**Background**

Farm contractors spray small, wet and sloping fields where a tractor cannot go. One contractor wants an electric unmanned helicopter for this work. It will fly the machines with its own crews and repair them in its own workshop, between jobs and with ordinary hand tools. A crew of two carries the aircraft from the van to the field edge.

**Goals**

- Carry 20 kg of liquid.
- Fly for at least 10 minutes at full load, with a fifth of the charge left at landing.
- Spray at 2 L/min or more, so that one flight empties the load.
- Spread the outermost nozzles at least 1.8 m apart.
- Weigh no more than 28 kg ready to fly, without liquid.
- Stow in a space 2.4 m long, 0.7 m wide and 0.9 m high.
- Let the crew change batteries in the field without tools.
- If drive power fails in flight, leave the pilot control of the main rotor for the descent.
- Let a person beside the aircraft cut all rotor power by hand while the flight controls stay live.

**Constraints**

- Level landings at full load reach three times the aircraft's weight. The landing gear must not take a permanent bend.
- Work is outdoors at 0 to 40 °C, in dust, spray mist and crop chemicals.
- Filler openings must take the contractor's S70 x 6 canister caps (DIN 71).
- Trim must not drift as the liquid is used.
- Volume is 200 aircraft a year.
- The maker is a machining and sheet-metal shop. Its milling machines travel 640 mm, and it has no equipment for laying up fibre laminates.

# The design

**Lifting 46 kg for ten minutes**

I count 26.4 kg empty, before cables and hoses, and 20 kg of liquid, and size the lift for 46.4 kg, or 455 N. Cables and hoses add about 0.7 kg, which the checks at the end allow for. A 2.28 m rotor sweeps 4.08 m². Ideal hover power is 455^1.5 / √(2 × 1.225 × 4.08) = 3.1 kW, and real blades need about 4.3 kW. At 1,200 rpm that is 34 N m.

With the tail and losses the aircraft draws 5.45 kW. Two 22.2 V, 28 Ah packs in series hold 1,243 Wh, so 80% of the charge lasts 995 / 5,450 h = 11 minutes at constant full load. Air at 40 °C takes 1.04 times the power and leaves 10.5 minutes. Packs of 25 Ah would save 0.9 kg, but last only 9.7 minutes in that heat. A 1.9 m rotor would need less clear ground, but takes 1.2 times the power and lands after 9.1 minutes.

**A large gear in a narrow frame**

A direct-drive motor would have to give 34 N m. The chosen 5 kW outrunner weighs 1.25 kg and gives 4.4 N m; at the same torque per kilogram, direct drive weighs about 10 kg. One 9:1 stage avoids this, with a hardened 14-tooth steel pinion and a 126-tooth acetal wheel, module 1.5. It offers 38 N m continuous and 60 N m peak at the rotor.

The wheel is 191 mm across, but the frame is only 150 mm wide inside, so the rim runs out through a window in each side plate. Acetal grows: 60 K of warming adds about 94.5 × 0.0001 × 60 = 0.57 mm to its radius and takes 0.4 mm of backlash. I set the axes 0.4 mm wide, which gives 0.53 mm cold.

A one-way clutch in the wheel's hub lets the rotor run on without the motor. It holds 66 N m, only a tenth over peak. Lift passes from the clutch sleeve through a thrust bearing into the main deck. A collar on the top bearing carries the rotor when parked.

**Holding the nose straight**

The tail rotor stands 1.366 m behind the mast, so hover needs 34 / 1.366 = 25 N, and peak torque needs 44 N. A shaft from the mast would keep the tail turning in autorotation, but adds a long drive line and a right-angle stage to maintain. I give the tail its own motor. Its 0.41 m disc ideally takes 25^1.5 / √(2 × 1.225 × 0.132) = 220 W in hover. With real blades I estimate 370 W, or 0.7 N m at 5,000 rpm, against 1 N m rated and 1.9 N m peak. The price is that powered yaw control goes when the main packs do.

The 40 x 1.5 mm boom alone takes the peak side load: 44 N × 1.163 m / 1,683 mm³ = 30 MPa. Two 10 mm struts stiffen it. They buckle at about 360 N, and the compressed one may reach that at full tail thrust, so 12 x 1.5 mm tube, good for about 670 N, must replace them before release.

**Blades without laminates**

A 0.6 kg blade with its centre of mass at 0.57 m pulls 0.6 × 0.57 × 125.7² = 5.4 kN. Ash routes well, but at the root bolt only 11 mm of wood lies beyond the bore: 5,400 / (2 × 11 × 22) = 11 MPa of shear along the grain, too near its strength. So two ash shells are bonded round a 4 mm tempered-steel spar. Its eye carries 5,400 / (2 × 7 × 4) = 96 MPa. The spar lies in the nose and also brings the centre of mass onto the pitch axis.

Each blade hangs on a 10 mm shoulder bolt and folds about it. The grips turn on ball and thrust bearings on one 12 mm spindle, which joins the two pulls across the hub. Polyurethane dampers seat the spindle and let it rock.

**Moving the pitch**

Three servos tilt and lift the swashplate. I estimate at most 4 N m per blade, still to be tested. On a 36 mm arm that is 111 N a link or, with both blades loaded alike, 74 N for each of three servos. A 20 mm horn then needs 1.5 N m, against 1.7 rated and 5 at stall. The tail servo needs about 0.4 N m in hover and is rated 0.7.

**Keeping bearings in line**

Laser-cut 2.5 mm aluminium side plates join two milled decks. Each plate is 700 mm long, beyond the mill's travel, so its dowel holes are reamed in a jig. Two round holes a deck would allow about 0.03 mm of error over the main deck's 213 mm. For each deck, a plate therefore has a round hole by the motor and a slot behind, cut on the router from the reamed holes.

**Liquid that leaves the trim alone**

One 20 L tank 200 mm ahead of the mast would move the centre of mass by 20 × 200 / 46.4 = 86 mm as it drained. Two 10 L polyethylene tanks sit beside the mast instead. The 8.1 kg of batteries lie 300 mm forward, where 7.2 kg would balance the tail. The 0.9 kg over that puts the centre of mass 0.9 × 300 / 26.4 = 10 mm ahead of the mast when empty and 0.9 × 300 / 46.4 = 6 mm when full, so it moves 4 mm as the tanks drain. The packs are 134 mm tall and leave over 20 mm under the nose.

The spray arms are 20 x 1 mm 7075 tube. They fold back on hinges leaning 10 degrees, which lifts them to hooks under the tail boom, clear of the tail rotor. A pin locks each arm out or folded.

**Legs for a hard landing**

At three times weight the rear legs take up to 367 N each, at 225 mm from the clamp's edge: 83 N m. An 18 x 2.5 mm tube sees 198 MPa, against about 240 at yield. A 1.5 mm wall would see 279 MPa, so I keep that wall for the skids. The gear is aged whole after welding, to restore some of the strength lost beside the welds.

**Shop methods at 200 a year**

Brackets and clamps are milled, with plain outlines that suit one carrier. Grips are turned, then milled. Covers are vacuum formed in halves, with draft, and bonded down the middle. Tail blades, at 800 a year, and the tail pod are injection moulded. Tanks are rotationally moulded. The electronics case's wall is printed in nylon. Motors, servos, bearings, pump, nozzles, packs and controllers are bought.

**Leads, hoses and the stop**

The packs feed both motors through a fused contactor. A stop button on the left plate opens it. The blades turn over that button, so a radio stop does the same from outside the disc. Its receiver sits inside the right plate, with a contact in series with the button, and whoever stands by the aircraft carries its transmitter. The contact opens only on the stop signal, and then stays open, so a lost signal leaves the motors running. The crew try it before each flight. The servos draw on a regulator ahead of the contactor, with a reserve battery behind it. The boards sit in a sealed, vented case, and leads leave through slit rubber strips. Lined clips hold the loom clear of the open gear. Hoses run from both tanks to a strainer, pump and flow meter, then inside the spray arms.

**Building and mending it**

The gearbox comes first, then frame, landing gear, motor, electrics, swashplate, boom, covers, head and tail. Tanks, spray arms, batteries, nose and blades follow. The motor lifts out on its plate with the pinion, and the electrics leave sideways as one tray once tanks and strainer are off and the leads unclipped. The cowl is fitted before the head, so a motor change starts by removing the head. That costs workshop time, but keeps the cowl free of a split.

**Check against the brief**

- Payload, 20 kg: to be tested in the heat. Hover needs 34 N m against 38 continuous, but 34.2 × 1.04 × 1.02 = 36 N m with cables and hoses in air at 40 °C, so the motor's temperature must be checked.
- Endurance, 10 minutes: not shown yet, as the margin is thin and the hover power estimated. The sums give 11 minutes at 46.4 kg, and 995 / (5,450 × 1.04) h = 10.5 minutes in air at 40 °C. Cables and hoses take (47.1 / 46.4)^1.5 = 1.02 times the power and leave 10.3 minutes, which a hot flight at full load must confirm. Packs give less charge near 0 °C, and their maker must state how much; a shortfall calls for larger ones.
- Flow: met, 2.4 L/min at 2 bar, which empties 20 L in 8.3 minutes, but the pump has no more to give.
- Nozzle spread: met, 2.05 m. The inner gaps are 623 mm and the outer 400, so evenness is to be tested.
- Mass: within 28 kg by estimate, but still to be weighed: about 26.4 kg with every piece counted, and 27.1 with cables and hoses. Of those, 2 m of 16 mm² lead at 0.2 kg/m make 0.4 kg, and the thinner cables and the hoses about 0.3.
- Stowed size: met, about 2.12 x 0.62 x 0.79 m.
- Batteries without tools: met, with four thumb screws, four plugs and a strap.
- Carrying by two: met by estimate, 27.1 / 2 = 13.6 kg each.
- Repair with hand tools: open. Screwed parts come off that way, but bearings and pinion are bonded and need heat, so the contractor must be asked whether its workshop can do that.
- Power failure: met for the main rotor, through the freewheel and reserve battery, whose 2.5 Ah last 7.5 minutes at 20 A; the descent is to be tested without tail thrust.
- Hand stop: met with the rotors at rest, and to be tested with them turning. The button lies under the main rotor's disc, so nobody can safely reach it while the blades turn; the radio stop opens the contactor then, and the pilot's hold switch also stops the motors. The radio stop's reach on every side of the aircraft has to be tested. A lost signal must not trip it in flight, which has to be tested too.
- Landing: not shown, and to be tested. The sum gives 198 MPa in the tube when level, or 201 with cables and hoses, below yield for sound tube, but the metal beside the welds may yield sooner, near 115 MPa before ageing, and the inner tank rails are welded where the bending is highest. The same load on one skid would bend the legs. Thicker bows, with those rails clamped on, must be worked out before release.
- Weather and chemicals: to be tested. The thrust bearings are unsealed and need grease, and the acetal teeth need a life test. The tail controller and servo regulator stand outside the case, unsealed, and must be potted.
- Filler caps: met, S70 x 6 necks.
- Trim: met fore and aft to within 4 mm by the sums, with the tanks centred on the mast. The first aircraft must be hung by its head, empty and full, to confirm the balance. Whether both drain evenly in sideways flight is to be tested.
- Volume and shop: met but for the blades. Their shells are 1,048 mm long against 640 mm of mill travel, so a router of that reach must be found. The pod moulds' shut-offs and inside corners, the plates' cut edges and details of both circuit boards still need checking before release.

design.py (build123d, millimetres) builds the pieces and their assembly, and ends with product, the parts list, where each made piece names the folder of its shop programs. Its other words: bodies: what moves as one, the first standing still; joins: how the copies of a body hold; joints: a tree, each at 0 in the pose drawn; stops: copies that meet at the end of a range; loops: pins that close a linkage; couples: gears, screws, belts and cables; cables: drawn only; order: each copy with the way it comes from, and how far; show: about six seconds of the product at work; yearly: how many are made in a year; spec: the ratings, loads, sizes and flows of such a product; drives: what moves each axis; tools: tool points with their payload; balances: it walks, flies, swims or balances. Part 1 of 5:

FILE: design.py
"""Electric single-rotor spraying helicopter, 20 kg payload. z is up, +y the nose, +x its right; the mast stands on x = y = 0."""

import math
from bisect import bisect
from functools import cache

from build123d import *


# ---------------------------------------------------------------- standard sizes
PITCH = {3: 0.5, 4: 0.7, 5: 0.8, 6: 1.0, 8: 1.25}
CLEAR = {3: 3.4, 4: 4.5, 5: 5.5, 6: 6.6, 8: 9.0}
CAP_HEAD = {3: (5.5, 2.5), 4: (7, 3), 5: (8.5, 4), 6: (10, 5), 8: (13, 6)}  # ISO 4762: diameter, key
BUTTON_HEAD = {3: (5.7, 1.65, 2), 4: (7.6, 2.2, 2.5), 5: (9.5, 2.75, 3)}  # ISO 7380: diameter, height, key
LOCK_NUT = {3: (5.5, 4), 4: (7, 5), 5: (8, 6.2), 6: (10, 7), 8: (13, 9)}  # ISO 10511: across flats, height
LEAD_IN, SQUEEZE = 0.5, 0.08  # chamfer at a seat; interference of a plastic plug or rib
PRESS, PIN_PRESS, BOND = 0.04, 0.02, 0.03  # interference of a bush or drawn cup in aluminium, and of a dowel; play of a seat for retaining compound
MAST_BEARING, PINION_BEARING, GRIP_BEARING = (15, 32, 9), (10, 22, 6), (12, 28, 8)  # 6002, 6900, 6001
SWASH_BEARING, TAIL_BEARING, YOKE_BEARING, TAIL_GRIP_BEARING = (35, 47, 7), (8, 16, 5), (15, 24, 5), (5, 10, 4)  # 6807, 688, 6802, MR105
TAIL_THRUST = (5, 12, 4)  # F5-12M
CLUTCH, CLUTCH_WASHER = (25, 32, 30), (25, 42, 1)  # HFL2530, AS 2542
DOWEL = (4, 10)  # ISO 2338
SWASH_BALL = dict(bore=15.05, sphere=22, width=12, race=26, race_width=9)  # GE15, lined bore
LINK_END = dict(thread=3, ball=7, collar=4.5, width=9, eye=10.5, eye_width=3.6, shank=5.5, length=18, tapped=9)
TAIL_END = dict(thread=3, ball=8, collar=4.4, width=11, eye=11.5, eye_width=3.6, shank=5.5)  # it swivels 25 degrees each way
STRUT_END = dict(thread=4, ball=9, collar=6, width=11, eye=14, eye_width=5, shank=8, length=24, tapped=11)
SWASH_SERVO = dict(length=40.4, width=20, up=10, down=26.7, axis=10.1, ears=54.5, ear_t=2.5, pitch=49.5, across=(-5, 5), horn=20, horn_top=16.5)
TAIL_SERVO = dict(length=35, width=15, up=7, down=20, axis=7.5, ears=48, ear_t=2, pitch=42, across=(0,), horn=12, horn_top=12)
PIVOT_D, PIVOT_L = 4, 6  # shoulder screws of the small links
LEAD_NOTCH = (4, 4.4)  # it passes a servo's lead
BLADE_BOLT = dict(d=9.98, length=40, thread=8, thread_l=13, head=16, high=7, key=5)  # ISO 7379, 10 x 40
WASHER_M8 = (8.4, 16, 1.6)
TAIL_BOLT = dict(d=4.98, length=16, thread=4, thread_l=7, head=8)  # shoulder screw 5 x 16: its plain shank spans the tail grip
CLIP = dict(width=9, wall=1.5, tab=1.2, hole=4.3)  # rubber-lined P-clips for M4
LOOM_CLIP, CABLE_CLIP, LEAD_CLIP = (11.5, 12), (5.5, 9), (3, 8)  # each as fitted: its bore, and how far that lies from its screw

# ---------------------------------------------------------------- frame, pump and electrics
FRAME_IN, PLATE_T = 75, 2.5
FRAME_OUT = FRAME_IN + PLATE_T
PLATE = [(-214, 268, 6), (-153, 268, 4), (-153, 335, 8), (153, 335, 8), (178, 268, 6), (222, 268, 6), (222, 370, 10), (438, 370, 6), (448, 373, 2), (448, 405, 2), (438, 408, 6), (215, 408, 12),
         (166, 515, 8), (156, 553, 8), (61, 553, 8), (55, 515, 4), (-58, 515, 4), (-64, 553, 8), (-86, 553, 8), (-92, 515, 4), (-208, 515, 6),
         (-208, 340, 8), (-252, 328, 8), (-252, 294, 10)]
PLATE_WINDOWS = [[(-66, 467), (66, 467), (66, 501), (-66, 501)], [(-180, 362), (-50, 362), (-180, 460)], [(-26, 366), (-44, 452), (-84, 452), (-84, 494), (-178, 494), (-178, 480)],
                 [(0, 362), (78, 362), (22, 434), (-16, 434)], [(104, 362), (160, 362), (160, 434), (48, 434)], [(84, 464), (160, 464), (146, 496), (84, 496)],
                 [(240, 381), (385, 381), (385, 397), (240, 397)]]
WINDOW_R = 6
DECK_Z, DECK_T, DECK_Y = 505, 10, (-208, 160)
DECK_TOP = DECK_Z + DECK_T
DECK_SCREWS, DECK_DOWELS = (-195, -130, -75, 75, 148), (-102, 111)
DECK_WINDOWS = [(38, 63, -198, -100), (-63, -38, -198, -100), (-26, 26, -128, -100), (-26, 26, -181, -159), (-63, 8, -90, -26), (42, 63, -90, 58), (-63, -20, 18, 58), (42, 63, 70, 148), (-63, -42, 70, 148)]
LOOM_SCREW, LEAD_SCREWS = (LOOM_CLIP[1], -134), [(27, 12), (-30, -96), (30, -96)]  # the leads' clips, under and on the deck
LOWER_Z, LOWER_T, LOWER_Y = 443, 12, (-30, 130)
LOWER_SCREWS, LOWER_DOWELS = (-20, 50, 120), (15, 85)
DOWEL_SLOT = (5, 4.05)  # in the side plates, for each deck's rear dowel; its length, and its width, held to 0.02 each way
LOWER_WINDOWS = [(26, 63, -20, 44), (-63, -26, -20, 44), (22, 63, 56, 120), (-63, -22, 56, 120), (-12, 12, 26, 84)]
BAR, BAR_HOLE_X = 10, 50
STRUT_BAR = (-200, 385)
PACK, PACK_X, PACK_Y = (72, 210, 134), 36.5, 300
PACK_PAD, PAD_SQUEEZE = (140, BAR, 5), 1.5  # foam at both ends takes packs 2 longer or shorter
STOP_BARS = [(PACK_Y + s * (PACK[1] / 2 + PACK_PAD[2] - PAD_SQUEEZE + BAR / 2), 398) for s in (-1, 1)]
PUMP_BARS, SHELF_BARS, TRAY_BARS = [(-205, 291), (-162, 291)], [(-138, 345), (138, 345)], [(176, 378), (424, 378)]
BARS = [*PUMP_BARS, *SHELF_BARS, *TRAY_BARS, *STOP_BARS]
SHEET_T, SHEET_W, SHEET_END = 2, 146, 8
PUMP_Z, SHELF_Z, TRAY_Z = (bars[0][1] + BAR / 2 + SHEET_T for bars in (PUMP_BARS, SHELF_BARS, TRAY_BARS))
PUMP_X, PUMP_Y, PUMP_FEET, METER_X, METER, STRAINER_AT = 22, -184, (-25, 25), -58, (22, 30, 34), (0, -43)
UNITS = {"Main controller": ((-40, 74), (60, 105, 32)), "Distribution block": ((38, 107), (55, 48, 44)), "Tail controller": ((38, 65), (55, 28, 16)),
         "Servo regulator": ((38, 35), (55, 28, 18)), "Receiver": ((38, -95), (55, 55, 20))}
UNIT_SCREW_X, CLINCH_D = 18, 5.4
PACK_SOCKET = dict(x=10, y=-68, d=10, depth=16, plug=22, body=15)
STOP_AT, STOP_HOLE = (196, 326), 16.2  # the stop button on the left plate; the reserve battery has that place inside the right one
RESERVE, RESERVE_SCREW = (70, 42, 22), 18
RADIO_STOP, RADIO_AT = (54, 26, 18), (-194, 428)  # the radio stop's receiver, inside the right plate behind the case
POWER_BOARD, POWER_AT, POWER_HOLES, POWER_LIFT = (130, 62), (0, -24), (122, 54), 8
FLIGHT_BOARD, FLIGHT_AT, FLIGHT_HOLES, FLIGHT_LIFT = (66, 66), (-30, -92), (58, 58), 10
# the sealed case round boards and receiver: half its width and its ends, inside
CASE_X, CASE_Y, CASE_WALL, CASE_H, CASE_R = 68, (-126.5, 9), 2.5, 43, 3
GASKET_T, GASKET_GAP, GASKET_IN = 3, 2, 2.5
LID_POSTS, LID_EDGE = [(s * x, y) for x, y in ((BAR_HOLE_X, SHELF_BARS[0][0]), (60, 16.5)) for s in (1, -1)], 6
STRIP, STRIP_LAP, WAY_H = (110, 17, 3), 4, 37  # the rubber strips that the leads pass, and the leads' height over the shelf
FRONT_WAYS = {"main": (-4, 2.5), "tail": (6, 2.5), "regulator": (24, 4), "stub": (36, 2.5), "supply": (46, 4)}  # each lead: x, diameter
REAR_WAYS = {"compass": (-41, 3), "servo 1": (-30, 3), "radar": (-19, 3), "servo 2": (-11, 3), "meter": (-4, 2.5), "servo 3": (5, 3), "servo 4": (14, 3), "antenna": (23, 3), "aerial": (32, 3), "pump": (41, 4)}
WAY_SQUEEZE, CASE_VENT = 0.3, (6, 19, 0.4)  # the vent: its hole, its membrane
BOARD_T = 1.6
POWER_PLUGS = {"supply": (46, 21), "pump": (46, -21), "flight": (-38, -24), "regulator": (8, -15), **{f"servo {k + 1}": (-18 + 14 * k, -24) for k in range(4)}}
SUPPLY_WIRES = dict(pitch=4.8, hole=1.6)
LINK_CABLE = ["+8V", "GND", "SPRAY", "S4", "S3", "S2", "S1", "SENSE"]  # between the two boards
FLIGHT_PLUGS = {"power": (0, 26), "main": (-26, 10), "tail": (-26, -10), "receiver": (26, 11), "meter": (26, -11), "compass": (-11, -26), "radar": (11, -26)}

# ---------------------------------------------------------------- landing gear and tanks
GEAR_D, BOW_WALL, SKID_WALL, COPE_D, COPE_LAND = 18, 2.5, 1.5, 18.1, 4  # a coped tube ends this far short of the other's axis
TRACK, BOW_Z, KNEE_X, KNEE_R = 600, 258, 192, 45
BOW_Y = (-172, 200)
BOW_SPAN, GEAR_MID = BOW_Y[1] - BOW_Y[0], sum(BOW_Y) / 2
LEG_ANGLE = math.degrees(math.atan2(BOW_Z - GEAR_D / 2, TRACK / 2 - KNEE_X))
CURL_R, CURL_OUT = 55, 30
RAIL, RAIL_WALL, RAIL_X, RAIL_L, RAIL_ACCESS = 15, 1.5, (45, 150), BOW_SPAN - 13, 10.5
SADDLE_W, SADDLE_T, SADDLE_H, SADDLE_BOLT, SADDLE_SIDE = 38, 16, 24, 14, (7, 17.5)
SPLIT = 0.5  # half the gap of a split clamp
TANK_Z, TANK_L, TANK_WALL, TANK_R, TANK_NECK_X = BOW_Z + RAIL / 2, 296, 2.5, 15, 164
TANK_FRONT = [(20, 0), (226, 0), (226, 256), (104, 256), (104, 66), (20, 66)]
TANK_BELLY = dict(x=82, half=92, top=174)  # it fills the room under the cowl, to make up 10 litres
TANK_SHOULDER, TANK_FLAT = 228, 58
TANK_RECESS = dict(x=158, z=175, wide=68, high=18, deep=4)
TANK_INSERT_X, TANK_INSERT = 133, (5, 6, 8)  # a blind M5 insert in each recess
NECK_D, NECK_BORE, NECK_TOP, CAP_D, CAP_H = 66, 56, 282, 92, 22
NECK_PITCH, NECK_RIB, NECK_THREAD_Z, CAP_PLAY = 6, 2.5, 269.5, 0.3  # canister thread S70 x 6 (DIN 71), 71 over the crests
CAP_Z = NECK_TOP - CAP_H + 4
TANK_BOLT_Y, OUTLET_X, OUTLET_D = 100, 80, 14
DOVETAIL = dict(mouth=9, high=11.5, flank=25, start=79)  # blind pockets in the tank's floor, open to its ends
TANK_KEY = dict(length=40, foot=0.5, top=8.5)
OUTLET_STEM, OUTLET_LIP, OUTLET_SQUEEZE = 10, 3, 0.4  # the bush's 2.4 wall is squeezed by a sixth

# ---------------------------------------------------------------- main drive
MODULE, PINION_TEETH, WHEEL_TEETH, SHIFT, BACKLASH = 1.5, 14, 126, 0.3, 0.12
MESH_ROOM = 0.4  # with it the backlash is 0.53, of which the acetal wheel takes 0.4 when 60 K warm; the teeth are greased
MOTOR_Y = MODULE * (PINION_TEETH + WHEEL_TEETH) / 2 + MESH_ROOM
MOTOR = dict(d=80, length=70, base=10, pilot=26, circle=42, screw=4, shaft=10, reach=70, flat=(46, 63))
MOUNT = dict(side=80, t=4, spigot=52, bolts=(68, 68))  # the motor lifts out on this plate, pinion and all
WHEEL_Z, WHEEL_W, WHEEL_WEB, WHEEL_RIM, WHEEL_BOLTS, WHEEL_WINDOWS = 472, 24, 8, 168, 54, (116, 36)
PINION_Z, PINION_HUB, PINION_W, PINION_SCREWS = 457, (18, 13), 28, (3.5, 9.5)
SLEEVE_Z, SLEEVE_HEAD, SLEEVE_L, SLEEVE_BOLT = 457, (30, 10.5), 42.7, 5.5
GEAR_HUB_Z, GEAR_HUB_D, GEAR_FLANGE = SLEEVE_Z + SLEEVE_HEAD[1] + CLUTCH_WASHER[2], 42, (66, 5.5, 11.5)
THRUST_Z = SLEEVE_Z + SLEEVE_L
MAST_D, MAST_Z, MAST_TOP = 15, 446, 742
TOP_Z, TOP_T = 597, 12
COLLAR_D, COLLAR_H, MAST_SLIT = 32, 11, 1.5
WASHER_M4 = (4.3, 9, 0.8)
SLEEVE_BORE, WHEEL_BORE = MAST_D + 0.03, GEAR_HUB_D + 0.05
SERVO_TURNS, SERVO_R, SERVO_Z = (30, 150, 270), 30, 570
SERVO_FACE = SWASH_SERVO["horn_top"] + LINK_END["width"] / 2
BRACKET_W, BRACKET_T, BRACKET_BOLT = 34, 8, 12
GUIDE_Y, GUIDE_T, GUIDE_W, GUIDE_BOLT, RADIUS_ROD_L = 50, 4, 24, 7, 38

# ---------------------------------------------------------------- rotor head and blades
ROTOR_R, ROTOR_Z, ROTOR_TURN = 1140, 757, 80.5
SWASH_Z, SWASH_DROP, TURNING_R, FIXED_R = 669, 11, 36, 50
LINK_L = ROTOR_Z - SWASH_Z
HUB_D, HUB_L, STEM, STEM_L, HUB_BOLT_Z, DAMPER = 34, 56, 28, 48, -28, (16, 26, 18)
DAMPER_SQUEEZE, DAMPER_STRETCH, DAMPER_L = 0.1, 0.4, 16.8  # polyurethane of 95 Shore A, on a steel sleeve whose flange squeezes it by 0.3
SPINDLE_D, DAMPER_SLEEVE = 12, dict(bore=12.03, length=17, flange=22, t=1.5)
DRIVER_Z, DRIVER_ELBOW, DRIVER_H = -40, (40, -48), 9
DRIVER_L = math.hypot(DRIVER_ELBOW[0], DRIVER_ELBOW[1] - DRIVER_Z)
DRIVER_LINK_L = math.hypot(DRIVER_ELBOW[0] - TURNING_R, LINK_L + DRIVER_ELBOW[1])
GRIP = dict(start=29, end=124, d=38, nose=33, fork_d=46, flare=(72, 84), bearing=GRIP_BEARING, second=60, web=19, bore=28.6, fork=88, slot=29, flat=20.5, bolt=110, bolt_d=10.1,
            pad=17.5, pad_x=65, arm_screws=(43, 54), arm_thread=4)
SPINDLE_HALF, SPINDLE_THREAD = 78, 16
ROOT_T, ROOT_R, ROOT_BORE, BUSH = 22, 18, 14, dict(d=13.8, flange=30, t=3.5)
BLADE_L = ROTOR_R - GRIP["bolt"]
# blade rows from the bolt: station, leading edge, trailing edge, thickness, how square the section is
BLADE = [(-19, -17, 17, 24, 1), (20, -17, 17, 24, 1), (55, -17.5, 21, 16, 0.85), (120, -19, 35, 12.5, 0.4), (220, -20, 52, 10.6, 0), (950, -20, 52, 9.7, 0), (1000, -15, 52, 8.4, 0),
         (1022, -6, 52, 6.4, 0), (BLADE_L, 4, 52, 4.6, 0)]
BLADE_STATIONS = (-19, 20, 32, 44, 55, 75, 95, 120, 150, 185, 220, 950, 975, 1000, 1012, 1022, BLADE_L)
SPAR = dict(t=4, eye=28, root=(-13, 7), taper=220, leading=-16, trailing=-7, length=975, key=4, play=0.1)
CELLS, CELL_SPAN, CELL_COUNT, RIB = [(-2, 14, 3), (17, 31, 1.8)], (230, 950), 5, 12  # hollows behind the spar (from, to, depth in each shell)
TRAILING_T = 1.3  # a blunt trailing edge

# ---------------------------------------------------------------- tail
BOOM_Z, BOOM_D, BOOM_WALL, BOOM_Y = 560, 40, 1.5, (-128, -1325)
BOOM_CLAMP_Y, BOOM_CLAMP_W, BOOM_CLAMP_T, BOOM_CLAMP_BOLT, BOOM_CAP_H = (-145, -195), 68, 16, 28, 26
COLLAR_Y, COLLAR_T, COLLAR_LUG, COLLAR_BOLT_Z, REST_BOLTS = -1020, 12, 30, -37, (7, -28)
COLLAR_FOOT, COLLAR_SLIT = -42, 2
STRUT_D, STRUT_WALL, PLUG_FLANGE, PLUG_L, PLUG_STUD, PLUG_THREAD = 10, 1.5, 3, 15, 9, 11
ANTENNA, ANTENNA_Y, ANTENNA_Z, POST_X, POST_Y, POST_D, POST_THREAD = (76, 105, 18), -618, 622, 27, 34, 8, 10
BAND_T, BAND_EAR = 8, 6
AERIAL_Y, AERIAL_L, AERIAL_BOSS, COMPASS_Y, COMPASS = -700, 195, 32, -734, (38, 50, 14)
REST_T, RADAR, RADAR_Z, RADAR_BOLT = 4, (74, 26, 32), -80, 14
TRANSMITTER, TRANSMITTER_AT, HANDLE_L, HANDLE_D = (52, 170, 152), (20, -37), 104, 4  # the case, and its upper back edge from the handle
BOOM_WAYS = [(ANTENNA_Y, 1), (COMPASS_Y, 1), (AERIAL_Y + 22, -1), (COLLAR_Y - 30, -1)]  # cable holes: station, top or bottom
BOOM_GROMMET = dict(hole=10, bore=7, d=13, lip=1.5)
BOOM_TIES = [(-775, 200), (-1068, 150)]  # station, and where the tie's head lies
TAIL_Y, TAIL_X, TAIL_R, TAIL_TURN = -1366, 84, 205, 7
TAIL_MOTOR = dict(d=50, length=32, base=6, pilot=12, circle=25, screw=3, shaft=8, reach=98, flat=None)
HOUSING_X, HOUSING_R, HOUSING_FRONT, HOUSING_BACK, HOUSING_BOLT, HOUSING_SHELF = (-6, 18), 18, 35, -73, 9, 8
BOOM_PLUG = dict(flange=6, length=44, bore=29, play=0.25)  # the cross bolt draws the tube down onto it
GUARD_Y, GUARD_D, GUARD_WALL, GUARD_DROP, GUARD_R, GUARD_L = -1312, 12, 1.5, 80, 40, 300
TAIL_SERVO_AT, GUIDE_PIN_Y, GUIDE_BORE = (6, -37), 19, 4.05
YOKE_X, YOKE_T = 37, 14
TAIL_GRIP = dict(start=11, end=64, d=18, nose=16, bearing=TAIL_GRIP_BEARING, second=21, web=8.5, bore=12.5, fork=44, slot=4.4, flat=(TAIL_BOLT["length"] + 0.5) / 2, bolt=56, bolt_d=5.1,
                 pad=8.5, pad_x=29, arm_screws=(18,), arm_thread=3)
TAIL_HUB, TAIL_HUB_BOSS, TAIL_PIN_Z, TAIL_LINK_L = (20, 16), (16, 9), -13, 25
TAIL_BALL = (TAIL_GRIP["arm_screws"][0], TAIL_GRIP["pad"] + TAIL_END["width"] / 2)
SLIDER_T, SLIDER_L, SLIDER_BUSH = 8, 17, (8.04, 12, 16)
TAIL_BLADE = [(7, -8, 8, 3.8, 1), (20, -9, 14, 3.7, 0.6), (40, -10, 26, 3.6, 0), (130, -10, 26, 2.9, 0), (TAIL_R - TAIL_GRIP["bolt"], -4, 22, 2.2, 0)]
TAIL_STATIONS = (7, 20, 30, 40, 130, 140, TAIL_R - TAIL_GRIP["bolt"])
# pod: station from the tail shaft, radius
POD = [(156, 23.5), (136, 25), (106, 30), (66, 40), (20, 51), (-24, 55.5), (-62, 48), (-88, 29), (-100, 0)]
POD_WALL, POD_OPENING, POD_BOSSES, POD_RIB_Y = 2, 76, [(26, 40), (26, -40), (-48, 42), (-48, -42)], 78
FIN, FIN_T = [(22, 30), (-17, 128, 4), (-71, 131, 4), (-60, 30)], 8
VENTS, VENT_D = [(4.5, z) for z in (-18, -9, 0, 9, 18)] + [(12.5, z) for z in (-13.5, -4.5, 4.5, 13.5)] + [(20.5, 0)], 4

# ---------------------------------------------------------------- spray boom
SPRAY_Y, SPRAY_Z, SPRAY_D, SPRAY_WALL, HINGE_X, HINGE_LEAN, FOLD = -228, 312, 20, 1, 118, 10, 94
KNUCKLE_R, KNUCKLE_H, KNUCKLE_SLOT, KNUCKLE_BOLT, KNUCKLE_FOOT = 11, 24, 13, 18, 14
LOCK_R, LOCK_PIN, LOCK_HOLE, TONGUE_BACK, TONGUE_LOBE = 12, dict(d=4.96, length=31, head=11, high=12), 5.1, 18, 17  # the pin that locks an arm out or folded
# a folding arm passes 29 clear of the tail rotor's disc
ARM_START, ARM_END, NOZZLES, HOSE_SLOTS, HOSE_SLOT = 26, 930, (505, 905), (95, 425, 585, 825), (32, 9.4)

# ---------------------------------------------------------------- covers
# rows: y, half width, bottom, top, fullness above and below the widest line, height of that line
HULL = [(-486, 22.5, 537, 583, 2, 2, 560), (-462, 24, 535, 585, 2, 2, 560), (-400, 41, 497, 600, 2, 2, 551), (-330, 62, 444, 617, 1.9, 2.2, 533), (-260, 83, 402, 630, 1.9, 2.5, 512),
        (-200, 94, 384, 633, 2.1, 3.3, 500), (-130, 100, 378, 632, 2.4, 4.5, 500), (-70, 102, 378, 647, 3.4, 6, 500), (0, 102, 376, 658, 4.6, 6, 500),
        (70, 102, 368, 651, 4.2, 6, 498), (150, 102, 356, 636, 3.1, 5, 492), (225, 126, 343, 621, 2.8, 3.8, 478), (300, 136, 337, 602, 2.6, 3.5, 465),
        (400, 128, 342, 564, 2.5, 3, 445), (470, 103, 353, 522, 2.3, 2.6, 432), (490, 90, 361, 506, 2.2, 2.4, 429)]
NOSE_L, NOSE_ARC = 54, (25, 82)
BLISTERS = [(-92, 592, 66, 44, 12), (190, 550, 56, 40, 9), (240, 540, 24, 42, -4)]  # y, z, half length, half height, rise
SKIN, DRAFT, SEAM = 1.6, 0.055, 0.5
BOND_LINE, HALVES_APART = 0.1, 0.2  # filled by the adhesive
TAPE_W, TAPE_T = 24, 0.5  # glass tape bonded inside the seams
TAPES = {"Fairing ridge tape": (-455, -264, 1), "Fairing keel tape": (-455, -222, -1), "Cowl rear tape": (-252, -240, 1), "Cowl middle tape": (-159, -97, 1), "Cowl front tape": (77, 93, 1),
         "Nose ridge tape": (100, 465, 1), "Nose keel tape": (232, 427, -1)}  # from, to, ridge or keel
NECK_Y, NOSE_Y, COWL_Z = -470, 96, 445
FAIRING_SEAM = [(-262, 640), (-152, 400)]
MAST_HOLE, MAST_NOTCH, TOP_VENT, SIDE_VENT = (-2, 70, 76), (-72, 26, 22), (-200, 41, 38), (-160, 580, 42, 20)  # centres and half axes
BELLY_X, BELLY_Y, BELLY_Z, SIDE_VENT_X, TOP_VENT_Z = 85, (-216, 228), (435, 383), 62, 614  # the openings, and how far in their cuts reach
COVER_POSTS, POST_LENGTHS = [(-200, 468), (-75, 540), (74, 540), (114, 540), (144, 540)], (12, 20)
GROMMET = dict(hole=9, d=11, lip=2.5)
COVER_WASHER, THUMB_SCREW = (4.3, 12, 1), (16, 3.5)  # the nose comes off without a tool
PULL_Y = 322
BULKHEAD = dict(y=430, t=4, top=426, window=(370, 408), play=0.4)


# ================================================================ helpers
X, Y, Z = Vector(1, 0, 0), Vector(0, 1, 0), Vector(0, 0, 1)
UP = (Align.CENTER, Align.CENTER, Align.MIN)
SIDES = (1, -1)


def at(origin, z=Z, x=None):
    """A place: its origin, its z axis and, if it matters, its x axis."""
    return Location(Plane(Vector(origin), x_dir=x, z_dir=z))


def polar(r, degrees):
    return r * math.cos(math.radians(degrees)), r * math.sin(math.radians(degrees))


def grid(size, centre=(0, 0)):
    return [(centre[0] + i * size[0] / 2, centre[1] + j * size[1] / 2) for i in SIDES for j in SIDES]


def outline(points, radius=0):
    """A face through corners (u, v) or (u, v, radius)."""
    face = Face(Wire.make_polygon([(*p[:2], 0) for p in points]))
    for p in points:
        if r := (p[2] if len(p) > 2 else radius):
            face = face.fillet_2d(r, [face.vertices().sort_by_distance((*p[:2], 0))[0]])
    return face if face.normal_at().Z > 0 else -face


def panel(u0, u1, v0, v1, radius=0):
    return outline([(u0, v0), (u1, v0), (u1, v1), (u0, v1)], radius)


def mirrored(points):
    """A whole outline from its right half."""
    return points + [(-p[0], *p[1:]) for p in points[::-1]]


def turn(profile, axis=Axis.Z, mode=Mode.ADD):
    """Revolves a profile of (radius, station) about an axis."""
    plane = Plane(axis.position, z_dir=axis.direction)
    revolve(Face(Wire.make_polygon([plane.from_local_coords((r, 0, s)) for r, s in profile])), axis, mode=mode)


def rod(start, way, d, length, mode=Mode.ADD):
    add(Solid.make_cylinder(d / 2, length, Plane(Vector(start), z_dir=way)), mode=mode)


def hole(start, way, d, depth):
    rod(start, way, d, depth, Mode.SUBTRACT)


def tapped(start, way, d, depth):
    """A blind thread, with its tap drill three pitches deeper."""
    hole(start, way, d, depth)
    hole(start, way, round(d - PITCH[d], 1), depth + 3 * PITCH[d])


def dowel_hole(start, way, depth):
    """Blind, reamed for a press fit; it ends in the drill's point."""
    r, drill = tight(DOWEL[0]) / 2, (DOWEL[0] - 0.2) / 2
    turn([(0, 0), (r, 0), (r, depth), (drill, depth), (0.1, depth + 0.6 * drill), (0, depth + 0.6 * drill)], Axis(start, way), Mode.SUBTRACT)


def seat(start, way, d, depth):
    """A bore with its lead-in."""
    turn([(0, 0), (d / 2 + LEAD_IN, 0), (d / 2, LEAD_IN), (d / 2, depth), (0, depth)], Axis(start, way), Mode.SUBTRACT)


def snug(d):
    """The bore in which a ring of this diameter is bonded."""
    return round(d + BOND, 2)


def tight(d):
    """The bore into which a dowel or bush of this diameter is pressed."""
    return round(d - (PIN_PRESS if d < 6 else PRESS), 2)


def blend(sketch, radius, corners):
    """Rounds the corners of a sketch that lie nearest to the given points."""
    fillet([sketch.vertices().sort_by_distance((*c, 0))[0] for c in corners], radius)


def between(rows, station):
    """The row at a station, on curves that pass through the given rows and never overshoot them."""
    k = min(max(bisect([r[0] for r in rows], station) - 1, 0), len(rows) - 2)
    rate = lambda i: [(v - u) / (rows[i + 1][0] - rows[i][0]) for u, v in zip(rows[i], rows[i + 1])]
    slope = lambda i: [2 * p * q / (p + q) if p * q > 0 else 0 for p, q in zip(rate(max(i - 1, 0)), rate(min(i, len(rows) - 2)))]
    h = rows[k + 1][0] - rows[k][0]
    t = (station - rows[k][0]) / h
    return [(1 + 2 * t) * (1 - t) ** 2 * a + t * (1 - t) ** 2 * h * p + t * t * (3 - 2 * t) * b + t * t * (t - 1) * h * q for a, b, p, q in zip(rows[k], rows[k + 1], slope(k), slope(k + 1))]


def gear_face(teeth, shift):
    """Involute teeth of 20 degrees, the first on +x."""
    pressure = math.radians(20)
    pitch_r = MODULE * teeth / 2
    base, tip, root = pitch_r * math.cos(pressure), pitch_r + MODULE * (1 + shift), pitch_r - MODULE * (1.25 - shift)
    involute = lambda a: math.tan(a) - a
    half = lambda r: math.degrees((MODULE * (math.pi / 2 + 2 * shift * math.tan(pressure)) - BACKLASH) / 2 / pitch_r + involute(pressure) - involute(math.acos(min(base / r, 1))))
    low = max(base, root)
    radii = (low, (low + tip) / 2, tip)
    edges = []
    for k in range(teeth):
        a, b = 360 * k / teeth, 360 * (k + 1) / teeth
        edges += [Edge.make_three_point_arc(*(polar(r, a + side * half(r)) for r in radii)) for side in SIDES]
        gap = [polar(low, a + half(low)), polar(root, a + half(low)), polar(root, b - half(low)), polar(low, b - half(low))]
        edges += [Edge.make_line(p, q) for p, q in [(polar(tip, a - half(tip)), polar(tip, a + half(tip))), *zip(gap, gap[1:])] if p != q]
    face = Face(Wire(edges))
    return face if face.normal_at().Z > 0 else -face


def bent_tube(path, d, wall):
    """A tube along a wire."""
    start = Plane(path @ 0, z_dir=path % 0)
    sweep(Face(Wire.make_circle(d / 2, start), [Wire.make_circle(d / 2 - wall, start)]), path)


# ================================================================ frame
def knuckle_bolts():
    return [(SPRAY_Y + u, SPRAY_Z + v) for u, v in (polar(s * KNUCKLE_BOLT, -HINGE_LEAN) for s in SIDES)]


def plate_screws():
    """Where M4 screws pass the side plates into decks, bars and saddles: (y, z)."""
    return ([(y, DECK_Z + DECK_T / 2) for y in DECK_SCREWS] + [(y, LOWER_Z + LOWER_T / 2) for y in LOWER_SCREWS] + BARS
            + [(y + s * SADDLE_SIDE[0], BOW_Z + SADDLE_SIDE[1]) for y in BOW_Y for s in SIDES])


def plate_dowels():
    """They set the two decks, and so the bearings of mast and motor, in line: (y, z)."""
    return [(y, DECK_Z + DECK_T / 2) for y in DECK_DOWELS] + [(y, LOWER_Z + LOWER_T / 2) for y in LOWER_DOWELS]


def dowel_seats():
    """Each deck's front dowel, by the motor, stands in a hole; its rear one in a slot that points at that hole: holes, slots."""
    return plate_dowels()[1::2], plate_dowels()[::2]


def reserve_screws():
    """They hold the reserve battery and the radio stop."""
    return [(y, z + s * RESERVE_SCREW) for y, z in (STOP_AT, RADIO_AT) for s in SIDES]


def side_plate_face():
    dowel_holes, dowel_slots = dowel_seats()
    with BuildSketch() as face:
        add(outline(PLATE))
        add([outline(w, WINDOW_R) for w in PLATE_WINDOWS], mode=Mode.SUBTRACT)
        with Locations(*plate_screws(), STRUT_BAR, *COVER_POSTS, *knuckle_bolts()):
            Circle(CLEAR[4] / 2, mode=Mode.SUBTRACT)
        with Locations((SPRAY_Y, SPRAY_Z)):
            Circle(SPRAY_D / 2 + 0.3, mode=Mode.SUBTRACT)
        with Locations(*dowel_holes):
            Circle(snug(DOWEL[0]) / 2, mode=Mode.SUBTRACT)
        with Locations(*dowel_slots):
            SlotOverall(*DOWEL_SLOT, mode=Mode.SUBTRACT)
        with Locations(STOP_AT):
            Circle(STOP_HOLE / 2, mode=Mode.SUBTRACT)
        with Locations(*reserve_screws()):
            Circle(CLEAR[3] / 2, mode=Mode.SUBTRACT)
    return face.sketch


@cache
def make_side_plate():
    with BuildPart() as plate:
        extrude(side_plate_face(), PLATE_T)
    return plate.part


def bracket_bolts(offsets=(BRACKET_BOLT, -BRACKET_BOLT)):
    """The screws at the foot and at the head of the three servo brackets: (x, y)."""
    return [tuple(Vector(SERVO_R + u, SERVO_FACE + BRACKET_T / 2).rotate(Axis.Z, a))[:2] for a in SERVO_TURNS for u in offsets]


def bracket_dowels():
    """One stands between each two screws."""
    return bracket_bolts((0,))


def motor_bolts(motor):
    return [polar(motor["circle"] / 2, 45 + 90 * k) for k in range(4)]


def deck(span, thickness, windows, screws, dowels):
    extrude(panel(-FRAME_IN, FRAME_IN, *span), thickness)
    extrude([panel(*w, 7) for w in windows], thickness, mode=Mode.SUBTRACT)
    for y in screws:
        for s in SIDES:
            tapped((s * FRAME_IN, y, thickness / 2), -s * X, 4, 9)
    for y in dowels:
        for s in SIDES:
            dowel_hole((s * FRAME_IN, y, thickness / 2), -s * X, DOWEL[1] - PLATE_T + 0.5)


@cache
def make_main_deck():
    with BuildPart() as plate:
        deck(DECK_Y, DECK_T, DECK_WINDOWS, DECK_SCREWS, DECK_DOWELS)
        hole((0, 0, 0), Z, MAST_D + 3, DECK_T)
        seat((0, 0, 0), Z, MAST_THRUST_OD + 1, THRUST_Z + MAST_THRUST_H - DECK_Z)
        seat((0, MOTOR_Y, DECK_T), -Z, MOUNT["spigot"], DECK_T)
        for x, y in bracket_bolts():
            hole((x, y, 0), Z, CLEAR[4], DECK_T)
        for x, y in bracket_dowels():
            hole((x, y, 0), Z, snug(DOWEL[0]), DECK_T)
        for x, y in [*grid(MOUNT["bolts"], (0, MOTOR_Y)), LOOM_SCREW, *LEAD_SCREWS]:
            hole((x, y, 0), Z, 4, DECK_T)
        for y in BOOM_CLAMP_Y:
            for s in SIDES:
                hole((s * BOOM_CLAMP_BOLT, y, 0), Z, 5, DECK_T)
    return plate.part


@cache
def make_motor_mount():
    """It lies on the deck at z = 0; its spigot sets the gears' mesh."""
    half, t = MOUNT["side"] / 2, MOUNT["t"]
    with BuildPart() as mount:
        extrude(panel(-half, half, -half, half, 6), t)
        rod((0, 0, 0), -Z, MOUNT["spigot"] - 0.05, t)
        hole((0, 0, -t), Z, MOTOR["pilot"], 2 * t)
        with Locations(*motor_bolts(MOTOR), *grid(MOUNT["bolts"])):
            Hole(CLEAR[4] / 2)
    return mount.part


@cache
def make_lower_deck():
    with BuildPart() as plate:
        deck(LOWER_Y, LOWER_T, LOWER_WINDOWS, LOWER_SCREWS, LOWER_DOWELS)
        for y, (bore, outside, width) in ((0, MAST_BEARING), (MOTOR_Y, PINION_BEARING)):
            seat((0, y, LOWER_T), -Z, snug(outside), width)
            hole((0, y, 0), Z, outside - 4, LOWER_T)
    return plate.part


@cache
def make_cross_bar():
    with BuildPart() as bar:
        Box(2 * FRAME_IN, BAR, BAR)
        for s in SIDES:
            tapped((s * FRAME_IN, 0, 0), -s * X, 4, 12)
            hole((s * BAR_HOLE_X, 0, -BAR / 2), Z, 4, BAR)
    return bar.part


def shelf_face(bars, holes=(), windows=(), end=SHEET_END):
    with BuildSketch() as face:
        add(panel(-SHEET_W / 2, SHEET_W / 2, bars[0][0] - end, bars[1][0] + end, 4))
        with Locations(*[(s * BAR_HOLE_X, y) for y, _ in bars for s in SIDES]):
            Circle(CLEAR[4] / 2, mode=Mode.SUBTRACT)
        for x, y, d in holes:
            with Locations((x, y)):
                Circle(d / 2, mode=Mode.SUBTRACT)
        for window in windows:
            add(panel(*window, 6), mode=Mode.SUBTRACT)
    return face.sketch


def unit_screws():
    return [(x + s * UNIT_SCREW_X, y) for (x, y), _ in UNITS.values() for s in SIDES]


@cache
def make_equipment_shelf():
    holes = [(*p, CLEAR[3]) for p in unit_screws() + grid(POWER_HOLES, POWER_AT) + grid(FLIGHT_HOLES, FLIGHT_AT)]
    holes += [(*STRAINER_AT, CLINCH_D), (*FLIGHT_AT, CASE_VENT[0]), *[(*p, CLEAR[4]) for p in LID_POSTS[2:]]]
    with BuildPart() as shelf:
        extrude(shelf_face(SHELF_BARS, holes, [(-62, -18, 30, 64), (-62, -18, 84, 118)]), SHEET_T)
    return shelf.part


@cache
def make_battery_tray():
    with BuildPart() as tray:
        extrude(shelf_face(TRAY_BARS, windows=[(s * PACK_X - 24, s * PACK_X + 24, PACK_Y + k - 34, PACK_Y + k + 34) for s in SIDES for k in (-55, 55)]), SHEET_T)
    return tray.part


PUMP_SCREWS = [*(PUMP_X + x for x in PUMP_FEET), METER_X]


@cache
def make_pump_shelf():
    with BuildPart() as shelf:
        extrude(shelf_face(PUMP_BARS, [(x, PUMP_Y, CLEAR[4]) for x in PUMP_SCREWS], end=7), SHEET_T)
    return shelf.part


def case_face(grow=0):
    """The room in the case seen from above, grown all round."""
    return panel(-CASE_X - grow, CASE_X + grow, CASE_Y[0] - grow, CASE_Y[1] + grow, max(CASE_R + grow, 1))


@cache
def make_case_wall():
    """It stands in sealant on the shelf. The leads are laid into its two notches with their plugs on."""
    notch = STRIP[0] / 2 - STRIP_LAP
    with BuildPart() as wall:
        extrude(case_face(CASE_WALL), CASE_H)
        extrude(case_face(), CASE_H, mode=Mode.SUBTRACT)
        extrude(Plane.XZ * panel(-notch, notch, CASE_H - STRIP[1] + STRIP_LAP, 2 * CASE_H, 3), SHEET_W, both=True, mode=Mode.SUBTRACT)
    return wall.part


def cable_strip(ways):
    """It closes a notch of the case; y is up. A knife slits it down to each hole, which then grips its lead."""
    with BuildPart() as strip:
        extrude(panel(-STRIP[0] / 2, STRIP[0] / 2, CASE_H - STRIP[1], CASE_H), STRIP[2])
        for x, d in ways.values():
            hole((x, WAY_H, 0), Z, d - WAY_SQUEEZE, STRIP[2])
    return strip.part


@cache
def make_front_strip():
    return cable_strip(FRONT_WAYS)


@cache
def make_rear_strip():
    return cable_strip(REAR_WAYS)


@cache
def make_case_gasket():
    """It lies on the wall and on both strips."""
    reach = CASE_WALL + STRIP[2]
    with BuildSketch() as face:
        add([case_face(CASE_WALL), panel(-STRIP[0] / 2, STRIP[0] / 2, CASE_Y[0] - reach, CASE_Y[1] + reach, 1)])
        add(case_face(-GASKET_IN), mode=Mode.SUBTRACT)
    with BuildPart() as gasket:
        extrude(face.sketch, GASKET_T)
    return gasket.part


@cache
def make_case_lid():
    with BuildPart() as lid:
        extrude(panel(-SHEET_W / 2, SHEET_W / 2, LID_POSTS[0][1] - LID_EDGE, LID_POSTS[2][1] + LID_EDGE, LID_EDGE), SHEET_T)
        with Locations(*LID_POSTS):
            Hole(CLEAR[4] / 2)
    return lid.part


def board(size, holes):
    with BuildPart() as bare:
        with BuildSketch():
            Rectangle(*size)
            with Locations(*grid(holes)):
                Circle(1.6, mode=Mode.SUBTRACT)
        extrude(amount=BOARD_T)
    return bare.part


@cache
def make_power_board():
    """The two wires of the lead from the packs are soldered into it."""
    with BuildPart() as bare:
        add(board(POWER_BOARD, POWER_HOLES))
        with Locations(POWER_PLUGS["supply"]), GridLocations(SUPPLY_WIRES["pitch"], 0, 2, 1):
            Hole(SUPPLY_WIRES["hole"] / 2)
    return bare.part


@cache
def make_flight_board():
    return board(FLIGHT_BOARD, FLIGHT_HOLES)


# ================================================================ landing gear
def half_clamp(points, bore, thickness):
    """Half a clamp round a tube along z, from the right half of its outline."""
    extrude(outline(mirrored(points)), thickness / 2, both=True)
    hole((0, 0, -thickness / 2), Z, bore, thickness)


@cache
def make_leg_saddle():
    with BuildPart() as saddle:
        half_clamp([(SADDLE_W / 2, SPLIT), (SADDLE_W / 2, SADDLE_H, 5)], GEAR_D, SADDLE_T)
        for s in SIDES:
            tapped((s * SADDLE_BOLT, SPLIT, 0), Y, 4, 11)
            hole((s * SADDLE_SIDE[0], SADDLE_SIDE[1], -SADDLE_T / 2), Z, 4, SADDLE_T)
    return saddle.part


@cache
def make_leg_cap():
    with BuildPart() as cap:
        half_clamp([(SADDLE_W / 2, SPLIT), (SADDLE_W / 2, 12, 1)], GEAR_D, SADDLE_T)
        for s in SIDES:
            hole((s * SADDLE_BOLT, 0, 0), Y, CLEAR[4], 12)
    return cap.part


@cache
def make_leg_bow():
    """Its ends are coped to the skids."""
    drop, (inward, upward) = BOW_Z - GEAR_D / 2, polar(COPE_LAND, LEG_ANGLE)
    x, z = TRACK / 2 - inward, upward - drop
    with BuildPart() as bow:
        with BuildLine(Plane.XZ, mode=Mode.PRIVATE) as path:
            FilletPolyline((-x, z), (-KNEE_X, 0), (KNEE_X, 0), (x, z), radius=KNEE_R)
        bent_tube(path.wire(), GEAR_D, BOW_WALL)
        for s in SIDES:
            hole((s * TRACK / 2, -GEAR_D, -drop), Y, COPE_D, 2 * GEAR_D)
    return bow.part


@cache
def make_skid():
    """Both ends curl back onto the legs."""
    leg, curl = BOW_SPAN / 2, BOW_SPAN / 2 + CURL_OUT
    with BuildPart() as skid:
        with BuildLine(mode=Mode.PRIVATE) as path:
            Line((-leg - COPE_LAND, 2 * CURL_R), (-curl, 2 * CURL_R))
            ThreePointArc((-curl, 2 * CURL_R), (-curl - CURL_R, CURL_R), (-curl, 0))
            Line((-curl, 0), (curl, 0))
            ThreePointArc((curl, 0), (curl + CURL_R, CURL_R), (curl, 2 * CURL_R))
            Line((curl, 2 * CURL_R), (leg + COPE_LAND, 2 * CURL_R))
        bent_tube(path.wire(), GEAR_D, SKID_WALL)
        for s in SIDES:
            hole((s * leg, 2 * CURL_R - GEAR_D, 0), Y, COPE_D, 2 * GEAR_D)
    return skid.part


@cache
def make_tank_rail():
    with BuildPart() as rail:
        Box(RAIL, RAIL_L, RAIL)
        Box(RAIL - 2 * RAIL_WALL, RAIL_L, RAIL - 2 * RAIL_WALL, mode=Mode.SUBTRACT)
        for s in SIDES:
            hole((-RAIL, s * BOW_SPAN / 2, 0), X, COPE_D, 2 * RAIL)
            hole((0, s * TANK_BOLT_Y - GEAR_MID, -RAIL), Z, CLEAR[5], 2 * RAIL)
            hole((0, s * TANK_BOLT_Y - GEAR_MID, 0), -Z, RAIL_ACCESS, RAIL)  # the screw's head bears on the upper wall
    return rail.part


# ================================================================ tanks
def thread_rib(root, crest, start, half_turns):
    """A moulded trapezoidal thread about z, right-handed, from +x at the given height."""
    back = root - math.copysign(0.5, crest - root)
    section = Face(Wire.make_polygon([(r, 0, start + z) for r, z in ((back, -1.9), (crest, -0.6), (crest, 0.6), (back, 1.9))]))
    half = Solid.sweep(section, Edge.make_helix(NECK_PITCH, NECK_PITCH / 2, root, (0, 0, start)), is_frenet=True)
    return [half.moved(Location((0, 0, k * NECK_PITCH / 2), (0, 0, 180 * k))) for k in range(half_turns)]


def dovetail(low, high):
    """Corners of a pocket's section in the tank's floor, between two heights."""
    return mirrored([(DOVETAIL["mouth"] / 2 + z * math.tan(math.radians(DOVETAIL["flank"])), z) for z in (low, high)])


def tank_pocket(grow):
    """A dovetail along +y or, grown by the wall, its bulge in the tank's room."""
    section = outline(dovetail(-5, DOVETAIL["high"]), 1.5)
    section = offset(section, grow, mode=Mode.PRIVATE) if grow else section
    with BuildPart() as pocket:
        extrude(Plane.XZ.offset(grow - DOVETAIL["start"]) * section, TANK_L / 2, dir=Y)
        fillet(pocket.faces().sort_by(Axis.Y)[0].edges(), 1 + grow)
    return pocket.part


@cache
def make_tank_key():
    """Its screw pinches the pocket's lips between key and rail."""
    with BuildPart() as key:
        extrude(Plane.XZ * outline(dovetail(TANK_KEY["foot"], TANK_KEY["top"])), TANK_KEY["length"] / 2, both=True)
        hole((0, 0, 0), Z, 5, DOVETAIL["high"])
    return key.part

@cache
def tank_body(inset=0):
    """The tank's outside or, with the wall as inset, its room."""
    top, half, r = TANK_FRONT[2][1], TANK_L / 2, TANK_RECESS
    side = offset(outline(mirrored([(half, -10), (half, TANK_SHOULDER), (TANK_FLAT, top)])), -inset, kind=Kind.INTERSECTION) if inset else outline(mirrored([(half, -10), (half, TANK_SHOULDER), (TANK_FLAT, top)]))
    front = offset(outline(TANK_FRONT), -inset, kind=Kind.INTERSECTION) if inset else outline(TANK_FRONT)
    b, pocket = TANK_BELLY, tank_pocket(inset)
    with BuildPart(mode=Mode.PRIVATE) as swell:
        extrude(Plane.XZ * panel(b["x"] + inset, TANK_NECK_X, 20, b["top"] - inset), b["half"] - inset, both=True)
        fillet(swell.edges(), 10 - inset)
    belly = swell.part
    with BuildPart() as body:
        extrude(Plane.XZ * front, half, both=True)
        extrude(Plane.YZ * side, 300, both=True, mode=Mode.INTERSECT)
        fillet(body.edges().filter_by(Axis.Y).sort_by_distance((TANK_FRONT[4][0], 0, TANK_FRONT[4][1]))[0], 6 + inset)
        fillet(body.edges().filter_by(Axis.X).group_by(Axis.Z)[-1], 60 - inset)
        fillet([e for e in body.edges() if sharp(body.part, e)], TANK_R - inset)
        add(belly)
        fillet([e for e in body.edges() if sharp(body.part, e)], 3 + inset)
        rod((TANK_NECK_X, 0, top - 20), Z, NECK_D - 2 * inset, NECK_TOP - top + 20 - inset)
        rims = body.edges().filter_by(GeomType.CIRCLE).filter_by(lambda e: abs(e.radius - NECK_D / 2 + inset) < 0.01).sort_by(Axis.Z)
        fillet(rims[0], 3 + inset)
        for rib in thread_rib(NECK_D / 2, NECK_D / 2 + NECK_RIB, NECK_THREAD_Z, 0 if inset else 3):
            add(rib.moved(Pos(TANK_NECK_X, 0, 0)))
        for s in SIDES:  # a finger recess in each end
            grow = 0.4 * inset
            mouth = Plane((r["x"], s * (half - inset), r["z"]), x_dir=X, z_dir=-s * Y) * panel(-r["wide"] / 2 - grow, r["wide"] / 2 + grow, -r["high"] / 2 - grow, r["high"] / 2 + grow, 8 + grow)
            extrude(mouth, r["deep"], taper=45, mode=Mode.SUBTRACT)
            across, deep = TANK_INSERT[1] / 2 + inset, r["deep"] + TANK_INSERT[2] + 1 + inset
            turn([(0, 0), (across, 0), (across, deep - 0.6 * inset - 0.2), (across - 0.6 * inset - 0.2, deep), (0, deep)], Axis((TANK_INSERT_X, s * half, r["z"]), -s * Y), Mode.SUBTRACT)
            add([pocket.moved(Pos(x, 0, 0) * Rot(0, 0, 90 - 90 * s)) for x in RAIL_X], mode=Mode.SUBTRACT)
    return body.part


def sharp(solid, edge):
    normals = [f.normal_at(edge @ 0.5) for f in solid.faces() if any(e.is_same(edge) for e in f.edges())]
    return len(normals) == 2 and normals[0].dot(normals[1]) < 0.99


@cache
def make_tank():
    outside, room = tank_body(), tank_body(TANK_WALL)
    with BuildPart() as tank:
        add(outside)
        add(room, mode=Mode.SUBTRACT)
        hole((TANK_NECK_X, 0, NECK_TOP), -Z, NECK_BORE, 10)
        hole((OUTLET_X, 0, 0), Z, OUTLET_D, 10)
    return tank.part


# ================================================================ main drive
def stepped(*steps, chamfer=0.5):
    """An outside from (diameter, from, to), with both ends chamfered."""
    points = [(d / 2, s) for d, a, b in steps for s in (a, b)]
    (r0, s0), (r1, s1) = points[0], points[-1]
    return [(0, s0), (r0 - chamfer, s0), (r0, s0 + chamfer), *points[1:-1], (r1, s1 - chamfer), (r1 - chamfer, s1), (0, s1)]


def through(d, start, end):
    """A bore along z with a lead-in at both ends."""
    turn([(0, start), (d / 2 + LEAD_IN, start), (d / 2, start + LEAD_IN), (d / 2, end - LEAD_IN), (d / 2 + LEAD_IN, end), (0, end)], mode=Mode.SUBTRACT)


MAST_SHAPE = stepped((MAST_D, 0, MAST_TOP - MAST_Z))
SLEEVE_SHAPE = stepped((SLEEVE_HEAD[0], 0, SLEEVE_HEAD[1]), (CLUTCH[0], SLEEVE_HEAD[1], SLEEVE_L))
GEAR_HUB_SHAPE = stepped((GEAR_HUB_D, 0, GEAR_FLANGE[1]), (*GEAR_FLANGE,), (GEAR_HUB_D, GEAR_FLANGE[2], CLUTCH[2]))
COLLAR_SHAPE = stepped((20, 0, 1.5), (COLLAR_D, 1.5, COLLAR_H))
WEB_Z = GEAR_HUB_Z + GEAR_FLANGE[2] - WHEEL_Z
CLUTCH_SEAT = CLUTCH[1] - 0.02  # N6, in steel


@cache
def make_mast():
    with BuildPart() as mast:
        turn(MAST_SHAPE)
        for z in (SLEEVE_Z + SLEEVE_BOLT, ROTOR_Z + HUB_BOLT_Z):
            hole((-MAST_D, 0, z - MAST_Z), X, 5.1, 2 * MAST_D)
    return mast.part


@cache
def make_clutch_sleeve():
    with BuildPart() as sleeve:
        turn(SLEEVE_SHAPE)
        through(SLEEVE_BORE, 0, SLEEVE_L)
        hole((-SLEEVE_HEAD[0], 0, SLEEVE_BOLT), X, 5.1, 2 * SLEEVE_HEAD[0])
        for s in SIDES:  # flats for the bolt's head and nut
            extrude(panel(s * 13.5, s * 20, -10, 10), SLEEVE_HEAD[1], mode=Mode.SUBTRACT)
    return sleeve.part


def wheel_bolts():
    return [polar(WHEEL_BOLTS / 2, 30 + 60 * k) for k in range(6)]


@cache
def make_gear_hub():
    with BuildPart() as hub:
        turn(GEAR_HUB_SHAPE)
        through(CLUTCH_SEAT, 0, CLUTCH[2])
        for x, y in wheel_bolts():
            hole((x, y, 0), Z, 4, CLUTCH[2])
    return hub.part


def gear_wheel(rim):
    with BuildPart() as wheel:
        extrude(rim, WHEEL_W)
        hole((0, 0, 0), Z, WHEEL_RIM, WEB_Z)
        hole((0, 0, WEB_Z + WHEEL_WEB), Z, WHEEL_RIM, WHEEL_W)
        hole((0, 0, 0), Z, WHEEL_BORE, WHEEL_W)
        with PolarLocations(WHEEL_WINDOWS[0] / 2, 6):
            Hole(WHEEL_WINDOWS[1] / 2)
        with Locations(*wheel_bolts()):
            Hole(CLEAR[4] / 2)
    return wheel.part


@cache
def make_main_gear():
    return gear_wheel(gear_face(WHEEL_TEETH, -SHIFT))


@cache
def make_pinion():
    hub_d, hub_l = PINION_HUB
    with BuildPart() as pinion:
        extrude(Plane.XY.offset(hub_l) * gear_face(PINION_TEETH, SHIFT), PINION_W)
        rod((0, 0, 0), Z, hub_d, hub_l)
        through(snug(MOTOR["shaft"]), 0, hub_l + PINION_W)
        for z in PINION_SCREWS:
            hole((0, 0, z), X, 4, hub_d)
    return pinion.part


@cache
def make_mast_collar():
    """A slit collar that carries the rotor's weight on the top bearing."""
    with BuildPart() as collar:
        turn(COLLAR_SHAPE)
        through(MAST_D, 0, COLLAR_H)
        extrude(panel(0, COLLAR_D, -MAST_SLIT / 2, MAST_SLIT / 2), COLLAR_H, mode=Mode.SUBTRACT)
        hole((11.5, 0, 6.25), -Y, 3, COLLAR_D)
        hole((11.5, 0, 6.25), Y, CLEAR[3], COLLAR_D)
        hole((11.5, 5, 6.25), Y, 6, COLLAR_D)
    return collar.part


def servo_ears(servo):
    middle = servo["axis"] - servo["length"] / 2
    return [(middle + s * servo["pitch"] / 2, y) for s in SIDES for y in servo["across"]]


def servo_window(servo):
    """The case's outline with room round it; the corners are rounded for the cutter."""
    x0, x1, half = servo["axis"] - servo["length"] - 0.3, servo["axis"] + 0.3, servo["width"] / 2 + 0.3
    return panel(x0, x1, -half, half, 2.2)


@cache
def make_servo_bracket():
    """A leg of the tower, in its servo's axes: x is up."""
    foot, head, lead = DECK_TOP - SERVO_Z, TOP_Z - SERVO_Z, SWASH_SERVO["axis"] - SWASH_SERVO["length"]
    with BuildPart() as bracket:
        extrude(panel(foot, head, -BRACKET_W / 2, BRACKET_W / 2), -BRACKET_T)
        extrude(servo_window(SWASH_SERVO), -BRACKET_T, mode=Mode.SUBTRACT)
        extrude(panel(lead - LEAD_NOTCH[0], lead + LEAD_NOTCH[0], -LEAD_NOTCH[1] / 2, LEAD_NOTCH[1] / 2, 2.1), -BRACKET_T, mode=Mode.SUBTRACT)
        for x, y in servo_ears(SWASH_SERVO):
            hole((x, y, 0), -Z, 3, BRACKET_T)
        for x, way in ((foot, X), (head, -X)):
            dowel_hole((x, 0, -BRACKET_T / 2), way, DOWEL[1] / 2 + 0.5)
        for s in SIDES:
            tapped((foot, s * BRACKET_BOLT, -BRACKET_T / 2), X, 4, 11)
            tapped((head, s * BRACKET_BOLT, -BRACKET_T / 2), -X, 4, 9.5)
    return bracket.part
